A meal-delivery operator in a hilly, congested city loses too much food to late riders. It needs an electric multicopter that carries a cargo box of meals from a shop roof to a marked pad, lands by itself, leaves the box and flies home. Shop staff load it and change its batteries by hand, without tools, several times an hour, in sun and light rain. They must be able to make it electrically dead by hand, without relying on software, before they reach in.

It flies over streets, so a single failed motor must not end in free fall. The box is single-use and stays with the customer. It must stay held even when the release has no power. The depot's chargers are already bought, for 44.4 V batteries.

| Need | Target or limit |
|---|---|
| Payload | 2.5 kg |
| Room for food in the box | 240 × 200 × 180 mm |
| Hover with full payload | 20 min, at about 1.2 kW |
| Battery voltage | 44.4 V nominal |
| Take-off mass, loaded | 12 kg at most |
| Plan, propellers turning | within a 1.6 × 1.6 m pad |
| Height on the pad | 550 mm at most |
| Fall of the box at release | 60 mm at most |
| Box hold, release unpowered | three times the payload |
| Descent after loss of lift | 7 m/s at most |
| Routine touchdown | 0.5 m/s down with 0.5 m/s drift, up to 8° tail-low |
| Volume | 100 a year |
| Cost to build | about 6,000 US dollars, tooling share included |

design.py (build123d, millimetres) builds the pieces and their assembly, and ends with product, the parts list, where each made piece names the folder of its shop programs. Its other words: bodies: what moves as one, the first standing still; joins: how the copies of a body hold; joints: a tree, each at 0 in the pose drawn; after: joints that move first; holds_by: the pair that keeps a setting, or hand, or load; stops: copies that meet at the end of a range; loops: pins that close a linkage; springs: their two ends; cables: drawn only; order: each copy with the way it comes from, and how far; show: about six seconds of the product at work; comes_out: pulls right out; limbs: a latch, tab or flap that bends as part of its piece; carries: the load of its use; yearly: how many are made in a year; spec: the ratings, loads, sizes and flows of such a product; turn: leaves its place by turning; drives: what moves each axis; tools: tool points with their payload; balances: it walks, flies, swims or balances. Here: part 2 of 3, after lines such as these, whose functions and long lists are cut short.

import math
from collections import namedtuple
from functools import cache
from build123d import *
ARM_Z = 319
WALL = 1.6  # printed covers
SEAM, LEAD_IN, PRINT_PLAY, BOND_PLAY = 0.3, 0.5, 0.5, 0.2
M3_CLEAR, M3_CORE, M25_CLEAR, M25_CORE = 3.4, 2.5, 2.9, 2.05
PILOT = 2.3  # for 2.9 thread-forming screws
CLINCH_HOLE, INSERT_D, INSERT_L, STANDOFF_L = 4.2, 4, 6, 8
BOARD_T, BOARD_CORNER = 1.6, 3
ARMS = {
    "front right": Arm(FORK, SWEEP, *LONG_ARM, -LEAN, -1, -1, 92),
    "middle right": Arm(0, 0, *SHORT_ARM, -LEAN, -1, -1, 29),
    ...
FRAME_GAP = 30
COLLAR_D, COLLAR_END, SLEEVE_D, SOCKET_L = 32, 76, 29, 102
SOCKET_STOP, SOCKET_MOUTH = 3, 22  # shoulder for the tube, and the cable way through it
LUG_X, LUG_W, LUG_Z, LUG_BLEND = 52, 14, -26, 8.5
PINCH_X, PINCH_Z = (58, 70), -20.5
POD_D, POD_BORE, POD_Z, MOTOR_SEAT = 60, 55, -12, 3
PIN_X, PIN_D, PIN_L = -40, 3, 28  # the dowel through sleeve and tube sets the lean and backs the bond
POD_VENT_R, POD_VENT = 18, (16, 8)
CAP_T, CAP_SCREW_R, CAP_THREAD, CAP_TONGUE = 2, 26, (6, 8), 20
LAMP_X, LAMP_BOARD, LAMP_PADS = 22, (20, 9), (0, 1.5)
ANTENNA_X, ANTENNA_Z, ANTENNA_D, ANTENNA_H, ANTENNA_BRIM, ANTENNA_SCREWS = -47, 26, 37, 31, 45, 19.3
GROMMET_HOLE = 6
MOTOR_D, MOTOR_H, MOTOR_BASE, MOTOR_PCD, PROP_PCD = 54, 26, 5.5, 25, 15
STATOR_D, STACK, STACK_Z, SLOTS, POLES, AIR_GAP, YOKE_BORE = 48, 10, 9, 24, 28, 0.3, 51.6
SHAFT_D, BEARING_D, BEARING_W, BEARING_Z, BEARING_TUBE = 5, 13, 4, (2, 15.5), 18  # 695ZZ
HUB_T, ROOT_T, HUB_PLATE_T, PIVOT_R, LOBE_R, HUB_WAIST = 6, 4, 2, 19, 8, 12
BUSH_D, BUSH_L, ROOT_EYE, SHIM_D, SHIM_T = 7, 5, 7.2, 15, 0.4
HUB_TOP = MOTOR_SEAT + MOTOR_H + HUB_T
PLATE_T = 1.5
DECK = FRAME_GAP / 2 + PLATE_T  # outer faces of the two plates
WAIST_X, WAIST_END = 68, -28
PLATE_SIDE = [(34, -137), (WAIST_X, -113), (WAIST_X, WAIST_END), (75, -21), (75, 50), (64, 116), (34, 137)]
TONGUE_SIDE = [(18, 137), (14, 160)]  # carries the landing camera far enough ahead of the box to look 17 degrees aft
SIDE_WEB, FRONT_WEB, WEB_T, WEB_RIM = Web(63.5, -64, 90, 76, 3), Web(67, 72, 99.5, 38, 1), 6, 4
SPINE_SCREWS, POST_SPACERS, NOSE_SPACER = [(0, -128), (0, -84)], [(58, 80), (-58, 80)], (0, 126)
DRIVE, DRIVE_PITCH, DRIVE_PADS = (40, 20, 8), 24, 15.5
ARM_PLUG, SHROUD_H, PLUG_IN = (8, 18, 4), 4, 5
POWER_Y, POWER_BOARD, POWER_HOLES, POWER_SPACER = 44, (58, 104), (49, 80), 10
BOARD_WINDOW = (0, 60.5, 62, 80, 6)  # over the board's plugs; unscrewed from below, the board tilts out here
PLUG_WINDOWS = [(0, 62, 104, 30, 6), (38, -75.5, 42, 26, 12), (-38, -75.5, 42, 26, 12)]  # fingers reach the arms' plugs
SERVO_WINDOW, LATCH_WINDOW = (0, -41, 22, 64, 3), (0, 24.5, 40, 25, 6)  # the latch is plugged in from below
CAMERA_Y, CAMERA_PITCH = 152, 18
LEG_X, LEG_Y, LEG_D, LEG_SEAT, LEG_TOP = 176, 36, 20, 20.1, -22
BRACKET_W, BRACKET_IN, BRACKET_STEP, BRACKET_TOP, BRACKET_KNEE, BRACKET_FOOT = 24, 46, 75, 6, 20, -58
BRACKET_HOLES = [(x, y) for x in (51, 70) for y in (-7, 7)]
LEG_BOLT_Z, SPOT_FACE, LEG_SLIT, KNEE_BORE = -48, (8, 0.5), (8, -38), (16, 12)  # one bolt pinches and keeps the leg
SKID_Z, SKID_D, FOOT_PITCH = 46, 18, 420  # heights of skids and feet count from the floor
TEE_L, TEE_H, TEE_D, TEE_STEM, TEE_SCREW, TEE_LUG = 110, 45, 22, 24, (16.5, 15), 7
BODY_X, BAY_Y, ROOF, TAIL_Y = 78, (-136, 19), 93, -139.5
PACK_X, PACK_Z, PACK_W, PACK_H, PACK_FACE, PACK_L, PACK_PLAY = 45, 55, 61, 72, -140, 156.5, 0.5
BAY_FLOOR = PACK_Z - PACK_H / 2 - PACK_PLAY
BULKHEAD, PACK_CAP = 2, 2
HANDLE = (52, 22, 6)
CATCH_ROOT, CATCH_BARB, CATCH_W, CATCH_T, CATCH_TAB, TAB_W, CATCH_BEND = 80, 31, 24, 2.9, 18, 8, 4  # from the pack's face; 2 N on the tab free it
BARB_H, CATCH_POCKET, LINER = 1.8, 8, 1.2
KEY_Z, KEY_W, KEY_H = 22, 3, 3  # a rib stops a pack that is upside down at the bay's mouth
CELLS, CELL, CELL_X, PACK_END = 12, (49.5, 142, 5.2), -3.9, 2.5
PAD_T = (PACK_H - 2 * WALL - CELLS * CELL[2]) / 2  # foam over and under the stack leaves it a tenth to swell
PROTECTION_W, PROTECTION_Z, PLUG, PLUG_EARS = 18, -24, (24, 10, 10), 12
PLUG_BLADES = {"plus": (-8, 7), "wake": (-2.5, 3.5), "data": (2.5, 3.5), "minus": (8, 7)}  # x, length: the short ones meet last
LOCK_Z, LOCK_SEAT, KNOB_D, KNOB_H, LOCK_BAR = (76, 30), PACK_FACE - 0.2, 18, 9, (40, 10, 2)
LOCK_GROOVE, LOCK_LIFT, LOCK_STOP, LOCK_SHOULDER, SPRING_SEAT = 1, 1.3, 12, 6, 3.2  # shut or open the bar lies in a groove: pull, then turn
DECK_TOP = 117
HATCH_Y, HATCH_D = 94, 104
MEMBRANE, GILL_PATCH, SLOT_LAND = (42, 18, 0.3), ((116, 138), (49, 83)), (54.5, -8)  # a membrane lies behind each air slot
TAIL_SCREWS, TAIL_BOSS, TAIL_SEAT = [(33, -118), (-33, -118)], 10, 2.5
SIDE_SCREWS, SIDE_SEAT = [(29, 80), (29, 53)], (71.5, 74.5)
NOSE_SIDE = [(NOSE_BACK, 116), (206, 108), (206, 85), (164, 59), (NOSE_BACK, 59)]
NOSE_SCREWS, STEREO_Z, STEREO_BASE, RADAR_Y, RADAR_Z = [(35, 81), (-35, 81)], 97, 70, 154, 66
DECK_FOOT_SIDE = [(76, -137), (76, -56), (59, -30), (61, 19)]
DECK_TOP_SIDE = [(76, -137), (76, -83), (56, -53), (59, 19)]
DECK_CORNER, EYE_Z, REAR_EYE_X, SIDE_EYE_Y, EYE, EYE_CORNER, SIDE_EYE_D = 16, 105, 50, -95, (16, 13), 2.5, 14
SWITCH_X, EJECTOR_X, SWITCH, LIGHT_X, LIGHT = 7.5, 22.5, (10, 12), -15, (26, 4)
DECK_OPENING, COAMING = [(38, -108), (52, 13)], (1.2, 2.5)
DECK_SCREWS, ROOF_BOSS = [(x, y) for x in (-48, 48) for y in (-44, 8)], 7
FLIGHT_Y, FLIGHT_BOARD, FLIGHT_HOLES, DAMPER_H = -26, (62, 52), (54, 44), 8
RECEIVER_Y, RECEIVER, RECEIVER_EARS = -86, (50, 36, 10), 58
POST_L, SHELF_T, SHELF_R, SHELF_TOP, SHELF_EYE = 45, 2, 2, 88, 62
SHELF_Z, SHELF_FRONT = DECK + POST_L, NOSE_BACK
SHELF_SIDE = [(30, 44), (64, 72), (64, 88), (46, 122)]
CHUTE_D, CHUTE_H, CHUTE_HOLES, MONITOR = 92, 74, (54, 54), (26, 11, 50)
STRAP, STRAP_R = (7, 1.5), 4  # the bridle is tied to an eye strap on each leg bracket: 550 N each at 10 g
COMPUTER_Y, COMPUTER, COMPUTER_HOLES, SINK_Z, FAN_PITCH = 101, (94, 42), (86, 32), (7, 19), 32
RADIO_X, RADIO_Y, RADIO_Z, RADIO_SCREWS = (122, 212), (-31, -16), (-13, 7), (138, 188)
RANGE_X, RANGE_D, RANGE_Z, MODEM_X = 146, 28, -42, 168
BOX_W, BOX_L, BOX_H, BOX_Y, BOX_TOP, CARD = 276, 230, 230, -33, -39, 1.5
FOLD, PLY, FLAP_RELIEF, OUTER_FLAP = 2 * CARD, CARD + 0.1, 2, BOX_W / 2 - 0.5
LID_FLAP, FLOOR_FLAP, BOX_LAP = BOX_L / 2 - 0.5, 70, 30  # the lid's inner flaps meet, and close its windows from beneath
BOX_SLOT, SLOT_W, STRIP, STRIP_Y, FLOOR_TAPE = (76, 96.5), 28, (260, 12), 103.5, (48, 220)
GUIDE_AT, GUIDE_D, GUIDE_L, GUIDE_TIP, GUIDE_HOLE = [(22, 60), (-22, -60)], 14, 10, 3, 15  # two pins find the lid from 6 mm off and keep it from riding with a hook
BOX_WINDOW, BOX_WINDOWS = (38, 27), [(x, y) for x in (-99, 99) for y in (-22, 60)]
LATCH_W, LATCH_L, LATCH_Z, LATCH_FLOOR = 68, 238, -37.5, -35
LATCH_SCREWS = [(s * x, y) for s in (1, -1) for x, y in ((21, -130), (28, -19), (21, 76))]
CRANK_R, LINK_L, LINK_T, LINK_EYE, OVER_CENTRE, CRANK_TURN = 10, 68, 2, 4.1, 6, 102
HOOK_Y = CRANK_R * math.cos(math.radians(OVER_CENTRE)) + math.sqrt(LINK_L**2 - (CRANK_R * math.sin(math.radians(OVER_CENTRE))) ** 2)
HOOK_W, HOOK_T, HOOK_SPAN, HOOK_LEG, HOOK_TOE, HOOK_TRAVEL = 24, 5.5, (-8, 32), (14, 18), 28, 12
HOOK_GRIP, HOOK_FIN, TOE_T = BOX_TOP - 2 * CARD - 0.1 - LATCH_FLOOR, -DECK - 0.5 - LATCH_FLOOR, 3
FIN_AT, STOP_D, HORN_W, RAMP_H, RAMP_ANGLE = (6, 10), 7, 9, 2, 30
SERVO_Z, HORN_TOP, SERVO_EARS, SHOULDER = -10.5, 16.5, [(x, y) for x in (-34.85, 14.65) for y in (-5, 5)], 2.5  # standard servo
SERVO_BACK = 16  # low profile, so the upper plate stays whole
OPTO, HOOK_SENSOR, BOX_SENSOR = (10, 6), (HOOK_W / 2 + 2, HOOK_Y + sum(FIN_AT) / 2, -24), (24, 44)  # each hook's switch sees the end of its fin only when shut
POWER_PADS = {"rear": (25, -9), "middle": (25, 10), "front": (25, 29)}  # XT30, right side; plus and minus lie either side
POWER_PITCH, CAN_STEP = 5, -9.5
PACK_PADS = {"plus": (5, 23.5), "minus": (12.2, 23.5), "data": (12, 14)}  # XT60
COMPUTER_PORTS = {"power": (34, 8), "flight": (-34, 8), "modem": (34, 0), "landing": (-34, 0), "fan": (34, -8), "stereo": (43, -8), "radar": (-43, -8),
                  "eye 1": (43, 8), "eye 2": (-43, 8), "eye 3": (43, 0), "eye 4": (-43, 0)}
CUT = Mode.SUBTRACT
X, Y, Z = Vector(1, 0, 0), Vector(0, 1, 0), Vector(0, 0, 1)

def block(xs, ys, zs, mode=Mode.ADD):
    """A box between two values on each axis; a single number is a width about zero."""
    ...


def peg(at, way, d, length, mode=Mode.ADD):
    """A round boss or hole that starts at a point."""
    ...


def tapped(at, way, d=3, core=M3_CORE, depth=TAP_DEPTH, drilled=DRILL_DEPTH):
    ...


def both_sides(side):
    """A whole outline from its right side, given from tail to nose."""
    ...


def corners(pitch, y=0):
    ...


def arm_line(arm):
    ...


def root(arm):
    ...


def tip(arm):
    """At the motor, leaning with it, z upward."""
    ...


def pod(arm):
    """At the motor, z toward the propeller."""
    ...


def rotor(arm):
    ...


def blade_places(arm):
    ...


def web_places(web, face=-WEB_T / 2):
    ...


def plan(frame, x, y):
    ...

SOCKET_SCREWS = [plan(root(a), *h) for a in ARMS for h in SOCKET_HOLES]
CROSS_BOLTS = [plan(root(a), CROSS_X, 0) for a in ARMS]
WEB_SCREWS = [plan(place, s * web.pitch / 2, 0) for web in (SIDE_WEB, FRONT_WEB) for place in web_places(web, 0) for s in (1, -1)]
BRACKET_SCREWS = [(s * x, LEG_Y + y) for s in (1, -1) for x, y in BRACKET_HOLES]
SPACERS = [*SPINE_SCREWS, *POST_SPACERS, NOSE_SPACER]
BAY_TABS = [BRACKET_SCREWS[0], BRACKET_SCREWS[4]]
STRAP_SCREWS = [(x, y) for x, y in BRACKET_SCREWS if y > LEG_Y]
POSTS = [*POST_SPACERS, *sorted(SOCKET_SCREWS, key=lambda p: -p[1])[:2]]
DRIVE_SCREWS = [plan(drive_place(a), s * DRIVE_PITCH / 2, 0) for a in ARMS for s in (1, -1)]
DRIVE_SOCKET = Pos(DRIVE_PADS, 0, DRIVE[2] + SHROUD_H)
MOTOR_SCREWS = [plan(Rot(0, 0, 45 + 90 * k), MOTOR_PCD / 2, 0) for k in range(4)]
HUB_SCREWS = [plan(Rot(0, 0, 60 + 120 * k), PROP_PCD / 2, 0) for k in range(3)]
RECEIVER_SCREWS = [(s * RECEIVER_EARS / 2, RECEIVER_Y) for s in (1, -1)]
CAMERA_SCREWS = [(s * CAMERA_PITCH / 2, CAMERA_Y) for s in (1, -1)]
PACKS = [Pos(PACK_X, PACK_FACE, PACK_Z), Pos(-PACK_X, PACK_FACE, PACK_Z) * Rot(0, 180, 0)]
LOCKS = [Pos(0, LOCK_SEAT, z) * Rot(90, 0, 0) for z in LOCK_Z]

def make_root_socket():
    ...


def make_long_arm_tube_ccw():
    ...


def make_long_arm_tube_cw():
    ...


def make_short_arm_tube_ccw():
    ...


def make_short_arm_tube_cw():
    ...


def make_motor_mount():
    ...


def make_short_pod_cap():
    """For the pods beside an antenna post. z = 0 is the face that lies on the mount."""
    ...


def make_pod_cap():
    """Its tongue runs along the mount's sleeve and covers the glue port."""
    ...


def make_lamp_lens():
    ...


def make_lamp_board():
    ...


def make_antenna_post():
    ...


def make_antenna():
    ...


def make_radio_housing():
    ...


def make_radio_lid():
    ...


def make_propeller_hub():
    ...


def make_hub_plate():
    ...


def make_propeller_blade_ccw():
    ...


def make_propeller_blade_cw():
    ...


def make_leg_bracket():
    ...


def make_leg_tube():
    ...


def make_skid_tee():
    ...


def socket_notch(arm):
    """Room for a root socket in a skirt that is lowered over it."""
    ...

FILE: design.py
def make_battery_bay():
    rear, front = BAY_Y
    inner, outer, ceiling = PACK_X - PACK_W / 2 - PACK_PLAY, PACK_X + PACK_W / 2 + PACK_PLAY, PACK_Z + PACK_H / 2 + PACK_PLAY
    with BuildPart() as bay:
        block(2 * BODY_X, BAY_Y, (DECK, ROOF))
        fillet(bay.edges().filter_by(Axis.Y).group_by(Axis.Z)[-1], 2)
        block(2 * BODY_X, (TAIL_Y, rear), (DECK, BAY_FLOOR))
        block(2 * inner, (LOCK_SEAT - LOCK_GROOVE, rear), (BAY_FLOOR, ROOF))  # the spine
        with Locations(*LOCKS):
            block(2 * ROOF, LOCK_BAR[1] + PRINT_PLAY, (0, LOCK_GROOVE), CUT)
            block(LOCK_BAR[1] + PRINT_PLAY, 2 * ROOF, (0, LOCK_GROOVE), CUT)
            block(*[(LOCK_BAR[1] / 2 + 0.05, LOCK_STOP)] * 2, (0, LOCK_LIFT + LOCK_BAR[2]))  # ends the quarter turn both ways
            peg((0, 0, 0), Z, KNOB_D + 1, KNOB_H, CUT)
        for wall, mode in ((0, Mode.ADD), (2, CUT)):  # the skirt is tucked in round the frame
            with BuildSketch(Plane.XZ.offset(-WAIST_END)):
                Polygon(*both_sides([(WAIST_X + 2.5 - wall, -DECK), (BODY_X - wall, DECK)]), align=None)
            extrude(amount=WAIST_END - TAIL_Y - wall, mode=mode)
        block(2 * (inner - WALL), (PACK_FACE + 2, front - BULKHEAD), (BAY_FLOOR, ceiling), CUT)
        block(2 * (inner - WALL), (rear + 4, front - BULKHEAD), (ceiling, ROOF), CUT)
        block(2 * (inner - WALL), (-72, front - BULKHEAD), (DECK, BAY_FLOOR), CUT)
        for s in (1, -1):
            block((s * inner, s * outer), (rear, front - BULKHEAD), (BAY_FLOOR, ceiling), CUT)
            block((s * BODY_X, s * (BODY_X + 0.8)), (rear, front - 6), (PACK_Z - 7, PACK_Z + 7))  # rib along the side
            block((s * outer, s * (BODY_X + 1)), (PACK_FACE + CATCH_BARB - PRINT_PLAY, PACK_FACE + CATCH_BARB + 8), (PACK_Z - TAB_W / 2 - 1, PACK_Z + TAB_W / 2 + 1), CUT)
            with Locations((s * PACK_X, 0, 0)):
                block((-28 * s, 14 * s), (-89, -34), (DECK, BAY_FLOOR), CUT)  # over the arms' plugs
                block(40, (-126, -96), (ceiling, ROOF), CUT)  # air ways, all under the sensor deck
                block((-20 * s, 12 * s), (-78, -56), (ceiling, ROOF), CUT)
                block((-24 * s, 8 * s), (-36, -12), (ceiling, ROOF), CUT)
                for z in (PACK_Z - 25, PACK_Z + 25):
                    block(34, (front - BULKHEAD, front), (z - 6, z + 6), CUT)
                block(PLUG[0] + 0.6, (front - BULKHEAD, front), (PACK_Z - PLUG[2] / 2 - 0.3, PACK_Z + PLUG[2] / 2 + 0.3), CUT)
                for z in (PACK_Z - PLUG_EARS, PACK_Z + PLUG_EARS):
                    peg((0, front, z), Y, 7, 7)
                    peg((0, front - 1, z), Y, PILOT, 8, CUT)
            for y, z in SIDE_SCREWS:
                block((s * (SIDE_SEAT[0] - 8), s * SIDE_SEAT[0]), (front, y + 4), (z - 4, z + 4))
                peg((s * SIDE_SEAT[0], y, z), -s * X, PILOT, 8, CUT)
        with Locations(*PACKS):
            block((PACK_W / 2 - KEY_H, PACK_W / 2 + PACK_PLAY), (rear - PACK_FACE, front - PACK_FACE), (KEY_Z - KEY_W / 2, KEY_Z + KEY_W / 2))
        with BuildSketch(Plane.YZ):  # windows in the spine
            with Locations((-94, PACK_Z), (-22, PACK_Z)):
                RectangleRounded(64, 58, 8)
        extrude(amount=inner, both=True, mode=CUT)
        for x, y in BAY_TABS:
            block((x - 6, x + 6), (front, y + 5), (DECK, BAY_FLOOR))
        for x, y in [*BAY_TABS, *SPINE_SCREWS]:
            peg((x, y, DECK), Z, 3.8, BAY_FLOOR - DECK, CUT)
        for x, y in [*SOCKET_SCREWS, *CROSS_BOLTS, *WEB_SCREWS]:
            if y < front:
                peg((x, y, DECK), Z, 7.4, BAY_FLOOR - DECK, CUT)
        for arm in ARMS:
            if not arm.startswith("front"):
                socket_notch(arm)
        for z in LOCK_Z:
            peg((0, PACK_FACE, z), Y, 10, INSERT_L + 1)
            peg((0, LOCK_SEAT, z), Y, INSERT_D, INSERT_L + 2, CUT)
        for x, y in DECK_SCREWS + RECEIVER_SCREWS:
            peg((x, y, ROOF), Z, 8, ROOF_BOSS)
            peg((x, y, ROOF - 1), Z, PILOT, ROOF_BOSS + 1, CUT)
        for x, y in corners(FLIGHT_HOLES, FLIGHT_Y):
            peg((x, y, ROOF), Z, 9, ROOF_BOSS)
            peg((x, y, ROOF), Z, INSERT_D, ROOF_BOSS, CUT)
    return bay.part


def deck_plan(side, z, inset):
    with BuildSketch(Plane.XY.offset(z)) as outline:
        Polygon(*both_sides(side), align=None)
        if inset:
            offset(amount=-inset, kind=Kind.INTERSECTION)
        fillet(outline.vertices().group_by(Axis.Y)[0], DECK_CORNER - inset)
    return outline.sketch


def make_sensor_deck():
    (side, rear), front = DECK_TOP_SIDE[0], BAY_Y[1]
    with BuildPart() as room:
        loft([deck_plan(DECK_FOOT_SIDE, ROOF, 2), deck_plan(DECK_TOP_SIDE, DECK_TOP, 2)], ruled=True)
        block(200, 400, (DECK_TOP - WALL, DECK_TOP), CUT)
        for s in (1, -1):
            block((s * SLOT_LAND[0], s * 61), (SLOT_LAND[1] - MEMBRANE[0] / 2, SLOT_LAND[1] + MEMBRANE[0] / 2), (ROOF, DECK_TOP), CUT)
    with BuildSketch(Plane.XY.offset(DECK_TOP)) as opening:  # open under the canopy
        Polygon(*both_sides(DECK_OPENING), align=None)
        fillet(opening.vertices(), 6)
    with BuildPart() as deck:
        loft([deck_plan(DECK_FOOT_SIDE, ROOF, 0), deck_plan(DECK_TOP_SIDE, DECK_TOP, 0)], ruled=True)
        with BuildSketch(Plane.XZ.offset(-front)):  # closes the gap to the front shell
            Polygon(*both_sides([(69, ROOF), (61, DECK_TOP)]), align=None)
        extrude(amount=2)
        add(room.part, mode=CUT)
        extrude(offset(opening.sketch, COAMING[0], mode=Mode.PRIVATE), COAMING[1], dir=Z)  # turns back what seeps under the canopy's rim
        extrude(opening.sketch, COAMING[1], both=True, mode=CUT)
        block(60, (front - 7, front), (ROOF + 4, DECK_TOP + COAMING[1]), CUT)
        for x, y in TAIL_SCREWS:
            peg((x, y, DECK_TOP), -Z, 9, INSERT_L + 1)
            peg((x, y, DECK_TOP), -Z, INSERT_D, INSERT_L + 1, CUT)
        for x, y in DECK_SCREWS:  # sunk bosses that stand on those of the roof
            peg((x, y, ROOF + ROOF_BOSS), Z, 10, DECK_TOP + COAMING[1] - ROOF - ROOF_BOSS)
            peg((x, y, ROOF + ROOF_BOSS), Z, 3.6, 2, CUT)
            peg((x, y, ROOF + ROOF_BOSS + 2), Z, 7, 20, CUT)
        with BuildSketch(Plane.XZ.offset(-rear)):
            with Locations(*both_sides([(REAR_EYE_X, EYE_Z)])):
                RectangleRounded(EYE[0] + PRINT_PLAY, EYE[1] + PRINT_PLAY, EYE_CORNER)
        extrude(amount=2.5, both=True, mode=CUT)
        for x, (w, h) in ((SWITCH_X, SWITCH), (EJECTOR_X, SWITCH), (LIGHT_X, LIGHT)):
            with Locations((x, rear, EYE_Z)):
                Box(w + PRINT_PLAY, 5, h + PRINT_PLAY, mode=CUT)
        peg((-side, SIDE_EYE_Y, EYE_Z), X, SIDE_EYE_D + PRINT_PLAY, 2 * side, CUT)
        for s in (1, -1):  # air slots
            block((s * SLOT_LAND[0], s * 64), (-26, 10), (ROOF + 3, ROOF + 7), CUT)
            block((s * SLOT_LAND[0], s * 64), (-16, 10), (ROOF + 13, ROOF + 17), CUT)
    return deck.part


def key_way(start, wall=0.0, mode=CUT):
    """The groove for the bay's rib, or the ridge that lines it."""
    half = KEY_W / 2 + 2 * PACK_PLAY + wall
    block((PACK_W / 2 - KEY_H - PACK_PLAY - wall, PACK_W / 2), (start - wall, PACK_L - PACK_CAP), (KEY_Z - half, KEY_Z + half), mode)


def make_pack_case():
    """y runs from the pack's face into the bay; the catch is on the +x side."""
    side, (width, reach, thick) = PACK_W / 2, HANDLE
    with BuildPart() as case:
        block(PACK_W, (0, PACK_L - PACK_CAP), PACK_H)
        fillet(case.edges().filter_by(Axis.Y), 3)
        chamfer(case.edges().group_by(Axis.Y)[0], 1)
        with BuildSketch(Plane.XZ.offset(-PACK_END)):
            RectangleRounded(PACK_W - 2 * WALL, PACK_H - 2 * WALL, 1.5)
        extrude(amount=-PACK_L, mode=CUT)
        with BuildSketch() as handle:
            with Locations((-3.5, 0)):
                Rectangle(width, reach, align=(Align.CENTER, Align.MAX))
                Rectangle(width - 10, reach - 5, align=(Align.CENTER, Align.MAX), mode=CUT)
            fillet(handle.vertices().filter_by(lambda v: v.Y < -1), 4)
        extrude(amount=thick / 2, both=True)
        block((side - CATCH_POCKET - LINER, side), (PACK_END, CATCH_ROOT + 6), CATCH_W + 2 + 2 * LINER)  # the catch's pocket is walled off from the cells
        block((side - CATCH_POCKET, side), (0, CATCH_ROOT), CATCH_W + 2, CUT)
        key_way(PACK_END, LINER, Mode.ADD)
        key_way(PACK_END)
        with BuildSketch():  # the catch: a spring arm with a ramped barb and a thumb tab
            Polygon((side - 0.5, -CATCH_TAB), (side + 1.5, -CATCH_TAB), (side + 1.5, -6), (side, -3), (side, CATCH_BARB), (side + BARB_H, CATCH_BARB),
                    (side + BARB_H, CATCH_BARB + 2), (side, CATCH_BARB + 7), (side, CATCH_ROOT), (side - CATCH_T, CATCH_ROOT), (side - CATCH_T, 10), align=None)
        extrude(amount=TAB_W / 2, both=True)
        block((side - CATCH_T, side), (10, CATCH_ROOT), CATCH_W)
    return case.part


def make_pack_cap():
    """y = 0 is the face that lies on the case."""
    with BuildPart() as cap:
        with BuildSketch(Plane.XZ):
            RectangleRounded(PACK_W, PACK_H, 3)
        extrude(amount=-PACK_CAP)
        chamfer(cap.edges().group_by(Axis.Y)[-1], 1)
        with BuildSketch(Plane.XZ):
            RectangleRounded(PACK_W - 2 * WALL - PRINT_PLAY, PACK_H - 2 * WALL - PRINT_PLAY, 1.5)
            Rectangle(PACK_W - 5 * WALL, PACK_H - 5 * WALL, mode=CUT)
            with Locations((PACK_W / 2, KEY_Z)):
                Rectangle(12, 9, mode=CUT)
        extrude(amount=3)
        key_way(0)
        block(PLUG[0] + PRINT_PLAY, 10, PLUG[2] + PRINT_PLAY, CUT)
    return cap.part


def make_lock_knob():
    with BuildPart() as knob:
        peg((0, 0, 0), Z, KNOB_D, KNOB_H)
        fillet(knob.edges().group_by(Axis.Z)[-1], 1.5)
        for s in (1, -1):  # flats for the fingers
            block((s * 7, s * KNOB_D), KNOB_D, (4, KNOB_H), CUT)
        block(KNOB_D, LOCK_BAR[1] + PRINT_PLAY, (0, LOCK_BAR[2] - 0.3), CUT)
        peg((0, 0, SPRING_SEAT - SEAM), Z, 6.3, KNOB_H, CUT)
        peg((0, 0, LOCK_SHOULDER - LOCK_LIFT - SEAM), Z, 8, KNOB_H, CUT)  # this step meets the screw's head
        Hole(2 + PRINT_PLAY / 2)
    return knob.part


def make_lock_bar():
    with BuildPart() as bar:
        with BuildSketch():
            SlotOverall(*LOCK_BAR[:2])
            Circle(2.1, mode=CUT)
        extrude(amount=LOCK_BAR[2])
    return bar.part


# ================================================================ cargo box
def flap(edge, z, way, reach, wall):
    """A flap that folds inward from the wall at y = edge; z is its outer face, way 1 on top and -1 below."""
    width = wall - 2 * (FOLD + FLAP_RELIEF)
    with BuildPart() as folded:
        with BuildSketch(Plane.YZ):
            with Locations((edge - FOLD, z - way * FOLD)):
                Circle(FOLD)
                Circle(CARD, mode=CUT)
                Rectangle(FOLD, FOLD, align=(Align.MIN, Align.MIN if way > 0 else Align.MAX), mode=Mode.INTERSECT)
        extrude(amount=width / 2, both=True)
        block(width, (edge - reach, edge - FOLD), (z, z - way * CARD))
        block(width, (edge - CARD, edge), (z - way * FOLD, z - way * 2 * FOLD))
    return folded.part


def make_cargo_box():
    """A slotted carton from one blank, with its glue lap inside the front wall; z = 0 is its top."""
    x, y = (BOX_W - CARD) / 2, (BOX_L - CARD) / 2
    with BuildPart() as box:
        with BuildSketch(Plane.XY.offset(-PLY - FOLD)):
            with BuildLine() as walls:
                FilletPolyline((FOLD - BOX_W / 2, y), (x, y), (x, -y), (-x, -y), (-x, y - PLY), (FOLD + BOX_LAP - BOX_W / 2, y - PLY), radius=FOLD - CARD / 2)
            trace(walls.line, CARD)
        extrude(amount=BOX_H - 2 * (PLY + FOLD), dir=-Z)
        for z, way, inner in ((0, 1, LID_FLAP), (-BOX_H, -1, FLOOR_FLAP)):
            with PolarLocations(0, 2):
                add(flap(BOX_L / 2, z - way * PLY, way, inner, BOX_W))
            with PolarLocations(0, 2, 90):
                add(flap(BOX_W / 2, z, way, OUTER_FLAP, BOX_L))
        for s in (1, -1):
            block(SLOT_W, (s * BOX_SLOT[0], s * BOX_SLOT[1]), (0, -2 * PLY), CUT)
        for x, y in GUIDE_AT:
            peg((x, y, 0), -Z, GUIDE_HOLE, 2 * PLY, CUT)
        with Locations(*BOX_WINDOWS):
            block(*BOX_WINDOW, (0, -CARD), CUT)
    return box.part


# ================================================================ centre frame
def centre_plate(side, screws, clinched, windows):
    with BuildSketch() as flat:
        Polygon(*both_sides(side), align=None)
        fillet(flat.vertices(), 4)
        with Locations(*SOCKET_SCREWS, *BRACKET_SCREWS, *WEB_SCREWS, *SPACERS, *screws):
            Circle(M3_CLEAR / 2, mode=CUT)
        with Locations(*clinched):
            Circle(CLINCH_HOLE / 2, mode=CUT)
        for x, y, *size in windows:
            with Locations((x, y)):
                RectangleRounded(*size, mode=CUT)
    with BuildPart() as plate:
        extrude(flat.sketch, PLATE_T, dir=Z)
    return plate.part


def make_lower_plate():
    return centre_plate(PLATE_SIDE + TONGUE_SIDE, [*CROSS_BOLTS, *DRIVE_SCREWS, *CAMERA_SCREWS, *corners(POWER_HOLES, POWER_Y)], LATCH_SCREWS,
                        [SERVO_WINDOW, LATCH_WINDOW, (0, CAMERA_Y, 7, 7, 2)])


def make_upper_plate():
    return centre_plate(PLATE_SIDE, [], CROSS_BOLTS, [BOARD_WINDOW, *PLUG_WINDOWS, (0, 9, 22, 12, 3), (0, 100, 26, 20, 3)])


def web_outline(web):
    step = (web.pitch - WEB_RIM) / web.windows
    with BuildSketch() as outline:
        RectangleRounded(web.pitch + 2 * WEB_RIM, FRAME_GAP, 1)
        with GridLocations(step, 0, web.windows, 1):
            RectangleRounded(step - WEB_RIM, FRAME_GAP - 2 * WEB_RIM, 5, mode=CUT)
    return outline.sketch


def frame_web(web):
    with BuildPart() as piece:
        extrude(web_outline(web), WEB_T, dir=Z)
        for x, y in corners((web.pitch, FRAME_GAP)):
            tapped((x, y, WEB_T / 2), -Y if y > 0 else Y)
    return piece.part


def make_side_web():
    return frame_web(SIDE_WEB)


def make_front_web():
    return frame_web(FRONT_WEB)


def shelf_outline(front):
    with BuildSketch() as flat:
        Polygon(*both_sides([*SHELF_SIDE, (SHELF_SIDE[-1][0], front)]), align=None)
        fillet(flat.vertices().filter_by(lambda v: v.Y < front - 1), 5)
        with Locations(*POSTS, *corners(CHUTE_HOLES, HATCH_Y)):
            Circle(1.9, mode=CUT)
        with Locations(*corners(COMPUTER_HOLES, COMPUTER_Y)):
            Circle(CLINCH_HOLE / 2, mode=CUT)
        with Locations((0, HATCH_Y)):
            Circle(SHELF_EYE / 2, mode=CUT)
    return flat.sketch


def make_shelf():
    bend, width = SHELF_R + SHELF_T, 2 * SHELF_SIDE[-1][0]
    with BuildPart() as shelf:
        extrude(shelf_outline(SHELF_FRONT - bend), SHELF_T, dir=Z)
        with BuildSketch(Plane.YZ):
            with Locations((SHELF_FRONT - bend, bend)):
                Circle(bend)
                Circle(SHELF_R, mode=CUT)
                Rectangle(bend, bend, align=(Align.MIN, Align.MAX), mode=Mode.INTERSECT)
        extrude(amount=width / 2, both=True)
        block(width, (SHELF_FRONT - SHELF_T, SHELF_FRONT), (bend, SHELF_TOP - SHELF_Z))
        for x, z in NOSE_SCREWS:
            peg((x, SHELF_FRONT, z - SHELF_Z), -Y, CLINCH_HOLE, SHELF_T, CUT)
    return shelf.part


# ================================================================ cargo latch, about the middle of the box
def make_latch_base():
    rim, bridge = -DECK - 2, SERVO_Z - 10.5
    with BuildPart() as base:
        block(LATCH_W, LATCH_L, (LATCH_Z, rim))
        block(LATCH_W, (-LATCH_L / 2, TAIL_Y - BOX_Y - 0.5), (rim, -12))
        fillet(base.edges().filter_by(Axis.Z).filter_by(lambda e: abs(e.center().Y) > LATCH_L / 2 - 1), 4)
        block(LATCH_W - 2 * WALL, (TAIL_Y - BOX_Y - 2, LATCH_L / 2 - 3), (LATCH_FLOOR - 0.1, rim), CUT)
        block(LATCH_W - 8, (-LATCH_L / 2 + 2, 0), (LATCH_FLOOR - 0.1, -14), CUT)
        block(36, LINK_L + 16, (LATCH_Z, LATCH_FLOOR), CUT)  # horn and links go in through here
        for s in (1, -1):
            block(HOOK_W + 0.6, (s * (HOOK_Y + HOOK_LEG[0] - HOOK_TRAVEL - 0.7), s * (HOOK_Y + HOOK_LEG[1] + 0.7)), (LATCH_Z, LATCH_FLOOR), CUT)
            for side in (1, -1):  # guides
                block((side * (HOOK_W / 2 + 0.3), side * (HOOK_W / 2 + 2.3)), (s * (HOOK_Y + HOOK_SPAN[0] - HOOK_TRAVEL - 1), s * (HOOK_Y + HOOK_SPAN[1] + 1)), (LATCH_Z, LATCH_FLOOR + 4))
        for y in {y for y, x in SERVO_EARS}:  # two bridges carry the servo
            block(LATCH_W, (y - 4, y + 4), (bridge - 1, rim))
            block(20, (y - 4, y + 4), (rim, SERVO_Z - 2.5))
        peg((*plan(Rot(0, 0, 90 - OVER_CENTRE), 14, -(HORN_W + STOP_D) / 2), bridge), -Z, STOP_D, 5.5)  # stop past dead centre
        for y, x in SERVO_EARS:
            peg((x, y, SERVO_Z), -Z, PILOT, 10.3, CUT)
        for x, y in LATCH_SCREWS:
            peg((x, y - BOX_Y, LATCH_Z), Z, 10, -DECK - LATCH_Z)
            peg((x, y - BOX_Y, LATCH_Z), Z, 7, -DECK - LATCH_Z - 3.5, CUT)
            peg((x, y - BOX_Y, LATCH_Z), Z, 3.8, -DECK - LATCH_Z, CUT)
        peg((*BOX_SENSOR, LATCH_Z), Z, 8, 3, CUT)
        (x, y, z), (size, deep) = HOOK_SENSOR, OPTO
        with PolarLocations(0, 2):  # seats that lift the hooks' switches over the guides
            block((x + SEAM, x + deep), (y - size / 2, y + size / 2), (LATCH_Z, z - size / 2))
            block((x + deep, x + deep + WALL), (y - size / 2, y + size / 2), (LATCH_Z, z + size / 2))
        with Locations(*[(x, y, LATCH_Z) for x, y in GUIDE_AT]):
            peg((0, 0, 0), -Z, GUIDE_D, GUIDE_L)
            with Locations((0, 0, -1.5 * GUIDE_L)):
                Cone(GUIDE_TIP / 2, GUIDE_D / 2, GUIDE_L)
    return base.part


def make_cargo_hook():
    """The origin lies under the link's pin."""
    with BuildPart() as hook:
        block(HOOK_W, HOOK_SPAN, (0, HOOK_T))
        block(HOOK_W, HOOK_LEG, (HOOK_GRIP, 0))
        block(HOOK_W, (HOOK_LEG[0], HOOK_TOE), (HOOK_GRIP - TOE_T, HOOK_GRIP))
        with Locations(Pos(0, HOOK_TOE, HOOK_GRIP - RAMP_H) * Rot(-RAMP_ANGLE, 0, 0)):  # the ramp lifts a lid that hangs low
            block(HOOK_W, 5 * RAMP_H, (0, RAMP_H), CUT)
        block(HOOK_W, FIN_AT, (HOOK_T, HOOK_FIN))  # runs under the lower plate, so the hook can't lift
        Hole(1.5)
    return hook.part


def link_outline():
    with BuildSketch() as outline:
        with Locations((LINK_L / 2, 0)):
            SlotCenterToCenter(LINK_L, 9)
    return outline.sketch


def make_latch_link():
    with BuildPart() as link:
        extrude(link_outline(), LINK_T, dir=Z)
        with Locations((0, 0), (LINK_L, 0)):
            Hole(LINK_EYE / 2)
    return link.part


# ================================================================ boards
def bare_board(size, holes):
    with BuildPart() as board:
        with BuildSketch():
            RectangleRounded(*size, BOARD_CORNER)
            with Locations(*corners(holes)):
                Circle(M3_CLEAR / 2, mode=CUT)
        extrude(amount=BOARD_T)
    return board.part


def make_distribution_board():
    with BuildPart() as board:
        add(bare_board(POWER_BOARD, POWER_HOLES))
        with Locations(*both_sides([PACK_PADS["plus"], PACK_PADS["minus"]])):
            Hole(4.5 / 2)
        with Locations(*both_sides(list(POWER_PADS.values()))), GridLocations(0, POWER_PITCH, 1, 2):
            Hole(1.8 / 2)
    return board.part


def make_flight_controller_board():
    return bare_board(FLIGHT_BOARD, FLIGHT_HOLES)


# ================================================================ bought units
def make_motor_base():
    with BuildPart() as base:
        peg((0, 0, 0), Z, MOTOR_D, MOTOR_BASE)
        with BuildSketch():
            with PolarLocations(POD_VENT_R, 4):
                SlotOverall(*POD_VENT, rotation=90)
        extrude(amount=MOTOR_BASE, mode=CUT)
        peg((0, 0, 0), Z, BEARING_TUBE, BEARING_Z[1] + BEARING_W)
        Hole(BEARING_D / 2 - 1)
        peg((0, 0, 0), Z, BEARING_D, BEARING_Z[0] + BEARING_W, CUT)
        peg((0, 0, BEARING_Z[1]), Z, BEARING_D, BEARING_W, CUT)
        with PolarLocations(MOTOR_PCD / 2, 4, 45):
            Hole(1.5)
    return base.part


def make_motor_stator():
    with BuildPart() as stator:
        with BuildSketch(Plane.XY.offset(STACK_Z)):
            Circle(STATOR_D / 2)
            Circle(BEARING_TUBE / 2, mode=CUT)
        extrude(amount=STACK)
        with BuildSketch(Plane.XY.offset(STACK_Z - 2.5)):  # the coils' heads
            Circle(STATOR_D / 2 - 1.5)
            Circle(14.5, mode=CUT)
        extrude(amount=STACK + 5)
        with PolarLocations(STATOR_D / 2, SLOTS):
            Box(17, 0.9, 3 * MOTOR_H, mode=CUT)
    return stator.part


def make_motor_bearing():
    with BuildPart() as bearing:
        peg((0, 0, 0), Z, BEARING_D, BEARING_W)
        Hole(SHAFT_D / 2 + 0.03)
    return bearing.part


def make_motor_bell():
    """With its shaft, and the circlip that keeps it in the bearings."""
    lid = MOTOR_H - 3
    with BuildPart() as bell:
        peg((0, 0, MOTOR_BASE + 0.6), Z, MOTOR_D, MOTOR_H - MOTOR_BASE - 1.6)
        chamfer(bell.edges().group_by(Axis.Z)[-1], 1.5)
        peg((0, 0, 0), Z, YOKE_BORE, lid, CUT)
        with BuildSketch(Plane.XY.offset(lid)) as windows:
            with PolarLocations(18, 6, 30):
                Trapezoid(18, 9, 62, rotation=90)
            fillet(windows.vertices(), 2)
        extrude(amount=3, mode=CUT)
        peg((0, 0, MOTOR_H), -Z, 22, 5.5)
        peg((0, 0, BEARING_Z[1] + BEARING_W + 0.05), Z, 7.5, 2)
        peg((0, 0, 0.3), Z, SHAFT_D - 0.02, MOTOR_H + 4)
        chamfer(bell.edges().group_by(Axis.Z)[-1], 0.5)
        peg((0, 0, BEARING_Z[0] - 0.05), -Z, 9, 0.7)
        for x, y in HUB_SCREWS:
            peg((x, y, MOTOR_H), -Z, 3, 5, CUT)
    return bell.part


def make_motor_magnets():
    with BuildPart() as magnets:
        with BuildSketch(Plane.XY.offset(STACK_Z)):
            Circle(YOKE_BORE / 2)
            Circle(STATOR_D / 2 + AIR_GAP, mode=CUT)
            with PolarLocations(STATOR_D / 2, POLES):
                Rectangle(2.4, 1, mode=CUT)
        extrude(amount=STACK)
    return magnets.part


def plug_tongue():
    """Two cut corners are its key."""
    with BuildSketch() as tongue:
        Rectangle(ARM_PLUG[0] - 2, ARM_PLUG[1] - 2)
        chamfer(tongue.vertices().group_by(Axis.X)[-1], 1.5)
    return tongue.sketch


def make_motor_drive():
    with BuildPart() as drive:
        block(DRIVE[0], DRIVE[1], (0, DRIVE[2]))
        fillet(drive.edges().filter_by(Axis.Z), 2)
        for y in (-6, -2, 2, 6):  # fins
            block(22, (y - 1, y + 1), (DRIVE[2] - 2, DRIVE[2]), CUT)
        for s in (1, -1):
            peg((s * DRIVE_PITCH / 2, 0, 0), Z, 3, 5, CUT)
        with Locations(DRIVE_SOCKET):
            block(*ARM_PLUG[:2], (-SHROUD_H, 0))
        extrude(DRIVE_SOCKET * plug_tongue(), PLUG_IN, dir=-Z, mode=CUT)
    return drive.part


def make_arm_plug():
    """Three phases and the lamp's pair; it passes through the root socket's mouth."""
    with BuildPart() as plug:
        block(*ARM_PLUG[:2], (0, ARM_PLUG[2]))
        extrude(plug_tongue(), PLUG_IN - LEAD_IN, dir=-Z)
        chamfer(plug.edges().group_by(Axis.Z)[0], LEAD_IN)
    return plug.part


def make_cell_block():
    """Twelve equal pouch cells, stacked, with their tabs on a strip at the front."""
    wide, long, thick = CELL
    with BuildPart() as cells:
        with Locations((CELL_X, PACK_END)):
            block(wide - 4, (0, PACK_L - PLUG[1] - PACK_END), (CELLS - 1) * thick)
            with Locations(*[(0, 0, (k - (CELLS - 1) / 2) * thick) for k in range(CELLS)]):
                block(wide - 2, (0, long), thick)
                block(wide, (0, long), thick - 1)
    return cells.part


def make_cell_pad():
    with BuildPart() as pad:
        block(CELL[0] - 4, (0, CELL[1]), PAD_T)
    return pad.part


def make_protection_board():
    """It lies along the cells' side, beside the catch's pocket."""
    with BuildPart() as board:
        block((0, BOARD_T), (0, CELL[1]), PROTECTION_W)
        block((BOARD_T, 6), (4, CELL[1] - 4), PROTECTION_W - 2)
    return board.part


def make_pack_plug():
    with BuildPart() as plug:
        block(PLUG[0], (-PLUG[1], 0), PLUG[2])
        for x, _ in PLUG_BLADES.values():
            block((x - 0.9, x + 0.9), (-8, 0), 6.8, CUT)
    return plug.part


def make_pack_socket():
    """y = 0 is the inner face of the bulkhead."""
    flange = BULKHEAD + 7
    with BuildPart() as socket:
        block(PLUG[0], (0, flange + 5), PLUG[2])
        block(10, (flange, flange + 2), 2 * PLUG_EARS + 8)
        for x, length in PLUG_BLADES.values():
            block((x - 0.5, x + 0.5), (-length, 0), 6)
        for s in (1, -1):
            peg((0, flange, s * PLUG_EARS), Y, 3.6, 2, CUT)
    return socket.part


def make_servo_case():
    with BuildPart() as case:
        block((-30.3, 10.1), 20, (-SERVO_BACK, 10))
        fillet(case.edges().filter_by(Axis.Z), 0.8)
        block((-37.85, 17.65), 18, (0, 2.5))
        peg((0, 0, 10), Z, 13, 1.6)
        peg((0, 0, 3), Z, 6, 9, CUT)
        for x, y in SERVO_EARS:
            peg((x, y, 0), Z, M3_CLEAR, 2.5, CUT)
    return case.part


def servo_spline():
    """25 teeth on 5.9, as on standard servos."""
    with BuildSketch() as spline:
        Polygon(*[plan(Rot(0, 0, 7.2 * k), 2.95 - 0.3 * (k % 2), 0) for k in range(50)], align=None)
    return spline.sketch


def make_servo_output():
    with BuildPart() as output:
        peg((0, 0, 3.05), Z, 5.9, 8.95)
        extrude(Plane.XY.offset(12) * servo_spline(), 3.4, dir=Z)
        peg((0, 0, 15.4), -Z, 3, 6, CUT)
    return output.part


def make_servo_horn():
    with BuildPart() as horn:
        with BuildSketch(Plane.XY.offset(12)):
            SlotOverall(37, HORN_W)
            Circle(5.5)
        extrude(amount=HORN_TOP - 12)
        extrude(Plane.XY.offset(12) * servo_spline(), 3.4, dir=Z, mode=CUT)
        Hole(1.6)
        with PolarLocations(CRANK_R, 2):
            Hole(1.5)
    return horn.part


def make_optical_switch():
    """Emitter and receiver look along -z."""
    with BuildPart() as switch:
        block(OPTO[0], OPTO[0], (0, OPTO[1]))
        chamfer(switch.edges().filter_by(Axis.Z), 1)
        for s in (1, -1):
            peg((s * 1.75, 0, 0), Z, 3, 0.5, CUT)
    return switch.part


def make_vision_computer():
    with BuildPart() as computer:
        block(*COMPUTER, (0, BOARD_T))
        block(56, 38, (BOARD_T, SINK_Z[0]))
        with Locations(*corners(COMPUTER_HOLES)):
            Hole(M3_CLEAR / 2)
        with Locations(*COMPUTER_PORTS.values()):
            block(7, 5, (BOARD_T, SINK_Z[0]))
            block(5, 3, (SINK_Z[0] - 1, SINK_Z[0]), CUT)
    return computer.part


def make_computer_heat_sink():
    with BuildPart() as sink:
        block(56, 40, SINK_Z)
        with GridLocations(0, 3.5, 1, 7):
            block(56, 2.3, (SINK_Z[0] + 2, SINK_Z[1]), CUT)
        for x, y in corners((FAN_PITCH, FAN_PITCH)):
            peg((x, y, SINK_Z[1]), -Z, 3, 8, CUT)
    return sink.part


def make_fan():
    with BuildPart() as fan:
        with BuildSketch():
            RectangleRounded(40, 40, 3.4)
            Circle(18.7, mode=CUT)
            with Locations(*corners((FAN_PITCH, FAN_PITCH))):
                Circle(1.75, mode=CUT)
        extrude(amount=10)
        peg((0, 0, 0), Z, 21, 9.5)
        with PolarLocations(14.5, 3):
            block(10, 3, (0, 2))
        with PolarLocations(13.7, 7):
            with Locations((0, 0, 6)):
                Box(8, 8, 0.8, rotation=(40, 0, 0))
    return fan.part


def make_satellite_receiver():
    with BuildPart() as receiver:
        block(RECEIVER[0], RECEIVER[1], (0, RECEIVER[2]))
        fillet(receiver.edges().filter_by(Axis.Z), 3)
        block(RECEIVER_EARS + 8, 10, (0, 2))
        for s in (1, -1):
            peg((s * RECEIVER_EARS / 2, 0, 0), Z, 3.6, 2, CUT)
            peg((s * 18, RECEIVER[1] / 2, 5), Y, 3.5, 3)  # MMCX
    return receiver.part


def make_parachute():
    """490 cm3 for cloth, lines and ejector; monitor and cell lie in the pod at its back."""
    with BuildPart() as canister:
        peg((0, 0, 0), Z, CHUTE_D, CHUTE_H)
        fillet(canister.edges().group_by(Axis.Z)[-1], 2)
        block(MONITOR[0], (-CHUTE_D / 2 - MONITOR[1], 0), (0, MONITOR[2]))
        for x, y in corners(CHUTE_HOLES):
            peg((x, y, 0), Z, 3, 8, CUT)
    return canister.part

def make_bridle_eye():
    (wide, thick), pitch = STRAP, BRACKET_HOLES[-1][0] - BRACKET_HOLES[0][0]
    with BuildPart() as strap:
        with BuildSketch():
            SlotCenterToCenter(pitch, wide)
            with GridLocations(pitch, 0, 2, 1):
                Circle(M3_CLEAR / 2, mode=CUT)
        extrude(amount=thick)
        for r, mode in ((STRAP_R + thick, Mode.ADD), (STRAP_R, CUT)):
            with BuildSketch(Plane.XZ):
                SlotCenterToCenter(2 * STRAP_R, 2 * r, rotation=90)
                Rectangle(pitch, pitch, align=(Align.CENTER, Align.MAX), mode=CUT)
            extrude(amount=wide / 2, both=True, mode=mode)
    return strap.part


def make_vent_membrane():
    with BuildPart() as membrane:
        block(*MEMBRANE[:2], (0, MEMBRANE[2]))
    return membrane.part


def make_stereo_camera():
    """y = 0 is the face that lies behind the nose's wall."""
    with BuildPart() as camera:
        block(STEREO_BASE + 16, (-12, 0), 14)
        for s in (1, -1):
            peg((s * STEREO_BASE / 2, 0, 0), Y, 12, 2.5)
            peg((s * STEREO_BASE / 2, 1.5, 0), Y, 8, 1, CUT)
            peg((s * STEREO_BASE / 4, 0, 0), -Y, 3, 5, CUT)
    return camera.part


def make_radar():
    with BuildPart() as radar:
        block(40, 8, (0, 20))
        fillet(radar.edges().filter_by(Axis.Y), 2)
        for s in (1, -1):
            peg((s * CAMERA_PITCH / 2, 0, 0), Z, 3, 5, CUT)
    return radar.part


def make_landing_camera():
    with BuildPart() as camera:
        block(26, 24, (0, 12))
        fillet(camera.edges().filter_by(Axis.Z), 3)
        peg((0, 0, 12), Z, 14, 9)
        peg((0, 0, 20), Z, 10, 1, CUT)
        for s in (1, -1):
            peg((s * CAMERA_PITCH / 2, 0, 0), Z, 3, 5, CUT)
    return camera.part


def make_deck_camera():
    """Like the switch and the light it looks along -y, and y = 0 lies on the inside of the deck's wall."""
    with BuildPart() as camera:
        block(EYE[0] + 2, (0, 9), EYE[1] + 3)
        with BuildSketch(Plane.XZ):
            RectangleRounded(*EYE, EYE_CORNER)
        extrude(amount=1.5)
        peg((0, 0, 0), -Y, 9, 2.5)
        peg((0, -1.8, 0), -Y, 6, 1, CUT)
    return camera.part


def make_side_camera():
    with BuildPart() as camera:
        block(SIDE_EYE_D + 4, (0, 9), SIDE_EYE_D + 2)
        peg((0, 0, 0), -Y, SIDE_EYE_D, 2.5)
        peg((0, -1.8, 0), -Y, 9, 1, CUT)
    return camera.part


def make_stop_switch():
    with BuildPart() as switch:
        block(SWITCH[0] + 4, (0, 9), SWITCH[1] + 4)
        block(SWITCH[0], (-3.5, 0), SWITCH[1])
        fillet(switch.edges().group_by(Axis.Y)[0], 1)
    return switch.part


def make_status_light():
    with BuildPart() as light:
        block(LIGHT[0] + 3, (0, 9), LIGHT[1] + 4)
        block(LIGHT[0], (-2, 0), LIGHT[1])
    return light.part


def make_modem():
    with BuildPart() as modem:
        block(30, 10, (0, 16))
        chamfer(modem.edges().filter_by(Axis.Z), 1)
    return modem.part


def make_rangefinder():
    with BuildPart() as finder:
        peg((0, 0, 0), Z, 18, 20)
        for s in (1, -1):
            peg((s * 4, 0, 0), Z, 6.5, 1, CUT)
    return finder.part


def tape(size):
    with BuildPart() as strip:
        block(*size, (0, PLY - CARD))
    return strip.part


def make_cable_grommet():
    with BuildPart() as grommet:
        peg((0, 0, 0), Z, GROMMET_HOLE + 3, 1)
        peg((0, 0, 0), -Z, GROMMET_HOLE + 0.1, 3.5)
        with Locations((0, 0, -3)):  # barb
            Cone(GROMMET_HOLE / 2, GROMMET_HOLE / 2 + 0.45, 1)
        Hole(2)
    return grommet.part


def make_board_damper():
    with BuildPart() as damper:
        peg((0, 0, 0), Z, 7, DAMPER_H)
        peg((0, 0, 0), -Z, 3, 5)
        peg((0, 0, DAMPER_H), -Z, 3, 5, CUT)
    return damper.part


# ================================================================ standard parts
def key_hole(top, across):
    with BuildSketch(Plane.XY.offset(top)) as hexagon:
        RegularPolygon(across / 2, 6, major_radius=False)
    return hexagon.sketch


@cache
def button_screw(d, length):
    """ISO 7380"""
    with BuildPart() as screw:
        with BuildSketch(Plane.XZ):
            with BuildLine():
                Polyline((0.38 * d, 0.55 * d), (0, 0.55 * d), (0, -length), (0.38 * d, -length), (d / 2, 0.12 * d - length), (d / 2, 0), (0.95 * d, 0), (0.95 * d, 0.08 * d))
                RadiusArc((0.38 * d, 0.55 * d), (0.95 * d, 0.08 * d), 1.1 * d)
            make_face()
        revolve()
        extrude(key_hole(0.55 * d, {2.5: 1.5, 3: 2, 4: 2.5}[d]), 0.35 * d, dir=-Z, mode=CUT)
    return screw.part


@cache
def cap_screw(length):
    """ISO 4762, M3"""
    with BuildPart() as screw:
        peg((0, 0, 0), Z, 5.5, 3)
        peg((0, 0, 0), -Z, 3, length)
        chamfer(screw.edges().group_by(Axis.Z)[0] + screw.edges().group_by(Axis.Z)[-1], 0.3)
        extrude(key_hole(3, 2.5), 1.65, dir=-Z, mode=CUT)
    return screw.part


@cache
def tapping_screw():
    """2.9 x 9.5, for plastics"""
    with BuildPart() as screw:
        with BuildSketch(Plane.XZ):
            Polygon((0, -9.5), (0.3, -9.5), (1.45, -7.2), (1.45, 0), (2.75, 0), (2.75, 1.4), (1.8, 2.4), (0, 2.4), align=None)
        revolve()
        block(3, 0.7, (1.1, 2.4), CUT)
        block(0.7, 3, (1.1, 2.4), CUT)
    return screw.part


@cache
def shoulder_screw(length):
    """Shoulder 4, thread M3 x 4"""
    with BuildPart() as screw:
        peg((0, 0, 0), -Z, 3, 4)
        peg((0, 0, 0), Z, 4, length)
        peg((0, 0, length), Z, 7, 3)
        chamfer(screw.edges().group_by(Axis.Z)[0] + screw.edges().group_by(Axis.Z)[-1], 0.3)
        extrude(key_hole(length + 3, 2), 1.5, dir=-Z, mode=CUT)
    return screw.part


@cache
def sleeve(d, bore, low, high):
    """Spacers, standoffs, inserts and washers"""
    with BuildPart() as ring:
        peg((0, 0, low), Z, d, high - low)
        peg((0, 0, low), Z, bore, high - low, CUT)
    return ring.part


@cache
def clinch_nut():
    with BuildPart() as nut:
        peg((0, 0, 0), Z, 6.3, 1.5)
        peg((0, 0, 0), -Z, CLINCH_HOLE, 0.9)
        Hole(1.5)
    return nut.part


def make_lean_pin():
    """ISO 2338"""
    with BuildPart() as pin:
        peg((0, 0, 0), Z, PIN_D, PIN_L)
        chamfer(pin.edges().filter_by(GeomType.CIRCLE), 0.3)
    return pin.part


@cache
def lock_nut():
    """ISO 10511, M3"""
    with BuildPart() as nut:
        extrude(key_hole(0, 5.5), 2.4)
        peg((0, 0, 2.4), Z, 5.2, 1.6)
        Hole(1.5)
    return nut.part


def make_shelf_post():
    with BuildPart() as post:
        extrude(key_hole(0, 5.5), POST_L)
        peg((0, 0, 0), -Z, 3, 6)
        peg((0, 0, POST_L), -Z, 3, 8, CUT)
    return post.part


# ================================================================ places
BODY = Pos(0, 0, ARM_Z)
FLIP = Rot(180, 0, 0)
MIDDLE = [a for a in ARMS if a.startswith("middle")]
SLANTED = [a for a in ARMS if a not in MIDDLE]
HALF_TURNS = [Rot(0, 0, 0), Rot(0, 0, 180)]
LEGS = [Pos(0, LEG_Y) * turn for turn in HALF_TURNS]
SKIDS = [leg * Pos(LEG_X, 0, SKID_Z - ARM_Z) for leg in LEGS]
FEET = [skid * turn * Pos(0, -FOOT_PITCH / 2, -SKID_Z) for skid in SKIDS for turn in HALF_TURNS]
PACK_SOCKETS = [pack * Pos(0, BAY_Y[1] - BULKHEAD - PACK_FACE) for pack in PACKS]
LATCH = Pos(0, BOX_Y)
SERVO = LATCH * Pos(0, 0, SERVO_Z) * Rot(0, 0, 90) * FLIP
HORN = SERVO * Rot(0, 0, OVER_CENTRE)
CRANK_PIN = plan(Rot(0, 0, 90 - OVER_CENTRE), CRANK_R, 0)
HOOKS = [LATCH * turn * Pos(0, HOOK_Y, LATCH_FLOOR) for turn in HALF_TURNS]
LINKS = [LATCH * turn * Pos(*CRANK_PIN, LATCH_FLOOR + HOOK_T + (SHOULDER - LINK_T) / 2) * Rot(0, 0, 90 + math.degrees(math.asin(CRANK_PIN[0] / LINK_L))) for turn in HALF_TURNS]
RADIO, RADIO_MID = arm_line("front right"), sum(RADIO_Y) / 2
ANTENNAS = [tip(a) * Pos(ANTENNA_X, 0) for a in MIDDLE]
POWER_Z, FLIGHT_Z, COMPUTER_Z = POWER_SPACER - FRAME_GAP / 2, ROOF + ROOF_BOSS + DAMPER_H, SHELF_Z + SHELF_T - STANDOFF_L
COMPUTER_AT = Pos(0, COMPUTER_Y, COMPUTER_Z) * FLIP
DECK_INSIDE = (DECK_TOP_SIDE[0][0] - 2, DECK_TOP_SIDE[0][1] + 2)
EYES = [*[Pos(s * REAR_EYE_X, DECK_INSIDE[1], EYE_Z) for s in (1, -1)], *[Pos(s * DECK_INSIDE[0], SIDE_EYE_Y, EYE_Z) * Rot(0, 0, 90 * s) for s in (1, -1)]]
NOSE_FRONT = NOSE_SIDE[1][0]
OPTOS = [*(LATCH * turn * Pos(*HOOK_SENSOR) * Rot(0, 90, 0) for turn in HALF_TURNS), LATCH * Pos(*BOX_SENSOR, LATCH_FLOOR - 0.1)]
PIVOTS = [rotor(a) * Rot(0, 0, 120 * k) * Pos(PIVOT_R, 0, HUB_TOP) for a in ARMS for k in range(3)]
BRIDLE_EYES = [Pos(s * (BRACKET_HOLES[0][0] + BRACKET_HOLES[-1][0]) / 2, STRAP_SCREWS[0][1], DECK) for s in (1, -1)]
MEMBRANES = [Plane((s * SLOT_LAND[0], SLOT_LAND[1], ROOF + 10), Y, -s * X).location for s in (1, -1)]
LOWER_SCREWS = [*SOCKET_SCREWS, *BRACKET_SCREWS, *WEB_SCREWS, *SPACERS]
BODY_SCREWS = [*BAY_TABS, *SPINE_SCREWS, NOSE_SPACER]
UPPER_SCREWS = [p for p in LOWER_SCREWS if p not in BODY_SCREWS + POSTS + STRAP_SCREWS]


def facing(way, *at):
    """The place of a screw whose head looks that way."""
    return Plane(at, z_dir=way).location


def at_height(z, points, way=Z):
    return [facing(way, x, y, z) for x, y in points]


def tube_places(arms, hand):
    return [root(a) * Pos(SOCKET_STOP, 0) for a in arms if ARMS[a].hand == hand]


def placed(piece, places):
    return [BODY * place * piece for place in places]


if __name__ == "__main__":
    assembly = Compound(children=[
        BODY * Pos(0, 0, -DECK) * make_lower_plate(),  # Lower plate-1
        BODY * Pos(0, 0, FRAME_GAP / 2) * make_upper_plate(),  # Upper plate-1
        *placed(sleeve(6, 3, 0, FRAME_GAP), at_height(-FRAME_GAP / 2, SPACERS)),  # Frame spacer
        *placed(make_side_web(), web_places(SIDE_WEB)),  # Side web
        *placed(make_front_web(), web_places(FRONT_WEB)),  # Front web
        *placed(button_screw(3, 8), at_height(-DECK, LOWER_SCREWS, -Z) + at_height(DECK, UPPER_SCREWS)),  # Frame screw, thread lock
        *placed(make_root_socket(), map(root, ARMS)),  # Root socket
        *placed(sleeve(7, 3.2, 0, 0.5), at_height(-DECK, CROSS_BOLTS, -Z)),  # Cross bolt washer
        *placed(button_screw(3, 35), at_height(-DECK - 0.5, CROSS_BOLTS, -Z)),  # Cross bolt, thread lock
        *placed(cap_screw(14), [root(a) * facing(Y, x, LUG_W / 2, PINCH_Z) for a in ARMS for x in PINCH_X]),  # Pinch screw, thread lock
        *placed(make_long_arm_tube_ccw(), tube_places(SLANTED, 1)),  # Long arm tube CCW
        *placed(make_long_arm_tube_cw(), tube_places(SLANTED, -1)),  # Long arm tube CW
        *placed(make_short_arm_tube_ccw(), tube_places(MIDDLE, 1)),  # Short arm tube CCW
        *placed(make_short_arm_tube_cw(), tube_places(MIDDLE, -1)),  # Short arm tube CW
        *placed(make_motor_mount(), map(pod, ARMS)),  # Motor mount
        *placed(make_lean_pin(), [pod(a) * facing(Y, PIN_X, -PIN_L / 2, 0) for a in ARMS]),  # Lean pin
        *placed(make_pod_cap(), [pod(a) * Pos(0, 0, POD_Z) for a in SLANTED]),  # Pod cap
        *placed(make_short_pod_cap(), [pod(a) * Pos(0, 0, POD_Z) for a in MIDDLE]),  # Short pod cap
        *placed(button_screw(2.5, 6), [pod(a) * facing(-Z, 0, s * CAP_SCREW_R, POD_Z - CAP_T) for a in ARMS for s in (1, -1)]),  # Pod screw, thread lock
        *placed(make_lamp_board(), [pod(a) * Pos(LAMP_X, 0, POD_Z + LAMP_BOARD[1] / 2) * Plane.YZ.location for a in ARMS]),  # Lamp board
        *placed(make_lamp_lens(), [pod(a) * Pos(0, 0, POD_Z + 0.1) for a in SLANTED]),  # Amber lens
        BODY * pod("middle right") * Pos(0, 0, POD_Z + 0.1) * make_lamp_lens(),  # Green lens-1
        BODY * pod("middle left") * Pos(0, 0, POD_Z + 0.1) * make_lamp_lens(),  # Red lens-1
        *placed(make_motor_base(), [pod(a) * Pos(0, 0, MOTOR_SEAT) for a in ARMS]),  # Motor base
        *placed(make_motor_stator(), [pod(a) * Pos(0, 0, MOTOR_SEAT) for a in ARMS]),  # Motor stator
        *placed(make_motor_bearing(), [pod(a) * Pos(0, 0, MOTOR_SEAT + z) for a in ARMS for z in BEARING_Z]),  # Motor bearing
        *placed(make_motor_bell(), [rotor(a) * Pos(0, 0, MOTOR_SEAT) for a in ARMS]),  # Motor bell
        *placed(make_motor_magnets(), [rotor(a) * Pos(0, 0, MOTOR_SEAT) for a in ARMS]),  # Motor magnets
        *placed(button_screw(3, 8), [pod(a) * p for a in ARMS for p in at_height(0, MOTOR_SCREWS, -Z)]),  # Motor screw, thread lock
        *placed(make_propeller_hub(), [rotor(a) * Pos(0, 0, MOTOR_SEAT + MOTOR_H) for a in ARMS]),  # Propeller hub
        *placed(cap_screw(10), [rotor(a) * p for a in ARMS for p in at_height(HUB_TOP, HUB_SCREWS)]),  # Hub screw, thread lock
        *placed(make_propeller_blade_ccw(), [p for a in ARMS if ARMS[a].hand > 0 for p in blade_places(a)]),  # Propeller blade CCW
        *placed(make_propeller_blade_cw(), [p for a in ARMS if ARMS[a].hand < 0 for p in blade_places(a)]),  # Propeller blade CW
        *placed(sleeve(BUSH_D, 4.1, 0, BUSH_L), PIVOTS),  # Root bush
        *placed(sleeve(SHIM_D, ROOT_EYE, 0, SHIM_T), [p * Pos(0, 0, z) for z in (0, BUSH_L - SHIM_T) for p in PIVOTS]),  # Root washer
        *placed(make_hub_plate(), [rotor(a) * Pos(0, 0, HUB_TOP + BUSH_L) for a in ARMS]),  # Hub plate
        *placed(button_screw(4, 12), [p * Pos(0, 0, BUSH_L + HUB_PLATE_T) for p in PIVOTS]),  # Root screw, thread lock
        *placed(make_antenna_post(), ANTENNAS),  # Antenna post
        *placed(make_cable_grommet(), [p * Pos(0, 0, SLEEVE_D / 2) for p in ANTENNAS]),  # Cable grommet
        *placed(make_antenna(), [p * Pos(0, 0, ANTENNA_Z) for p in ANTENNAS]),  # Antenna
        *placed(button_screw(2.5, 6), [p * facing(-Z, 0, s * ANTENNA_SCREWS, ANTENNA_Z - 2) for p in ANTENNAS for s in (1, -1)]),  # Antenna screw, nylon patch
        BODY * RADIO * make_radio_housing(),  # Radio housing-1
        BODY * RADIO * Pos(0, 0, RADIO_Z[1]) * make_radio_lid(),  # Radio lid-1
        *placed(tapping_screw(), [RADIO * Pos(x, RADIO_MID, RADIO_Z[1] + WALL) for x in RADIO_SCREWS]),  # Lid screw
        BODY * RADIO * Pos(MODEM_X, RADIO_MID, RADIO_Z[0] + WALL) * make_modem(),  # Modem-1
        BODY * RADIO * Pos(RANGE_X, RADIO_MID, RANGE_Z) * make_rangefinder(),  # Rangefinder-1
        *placed(make_leg_bracket(), LEGS),  # Leg bracket
        *placed(make_leg_tube(), [p * Pos(0, 0, TEE_D / 2) for p in SKIDS]),  # Leg tube
        *placed(button_screw(3, 30), [facing(-Y, s * LEG_X, LEG_Y - BRACKET_W / 2 + SPOT_FACE[1], LEG_BOLT_Z) for s in (1, -1)]),  # Leg bolt
        *placed(lock_nut(), [facing(Y, s * LEG_X, LEG_Y + BRACKET_W / 2 - SPOT_FACE[1], LEG_BOLT_Z) for s in (1, -1)]),  # Leg nut
        *placed(make_skid_tee(), SKIDS),  # Skid tee
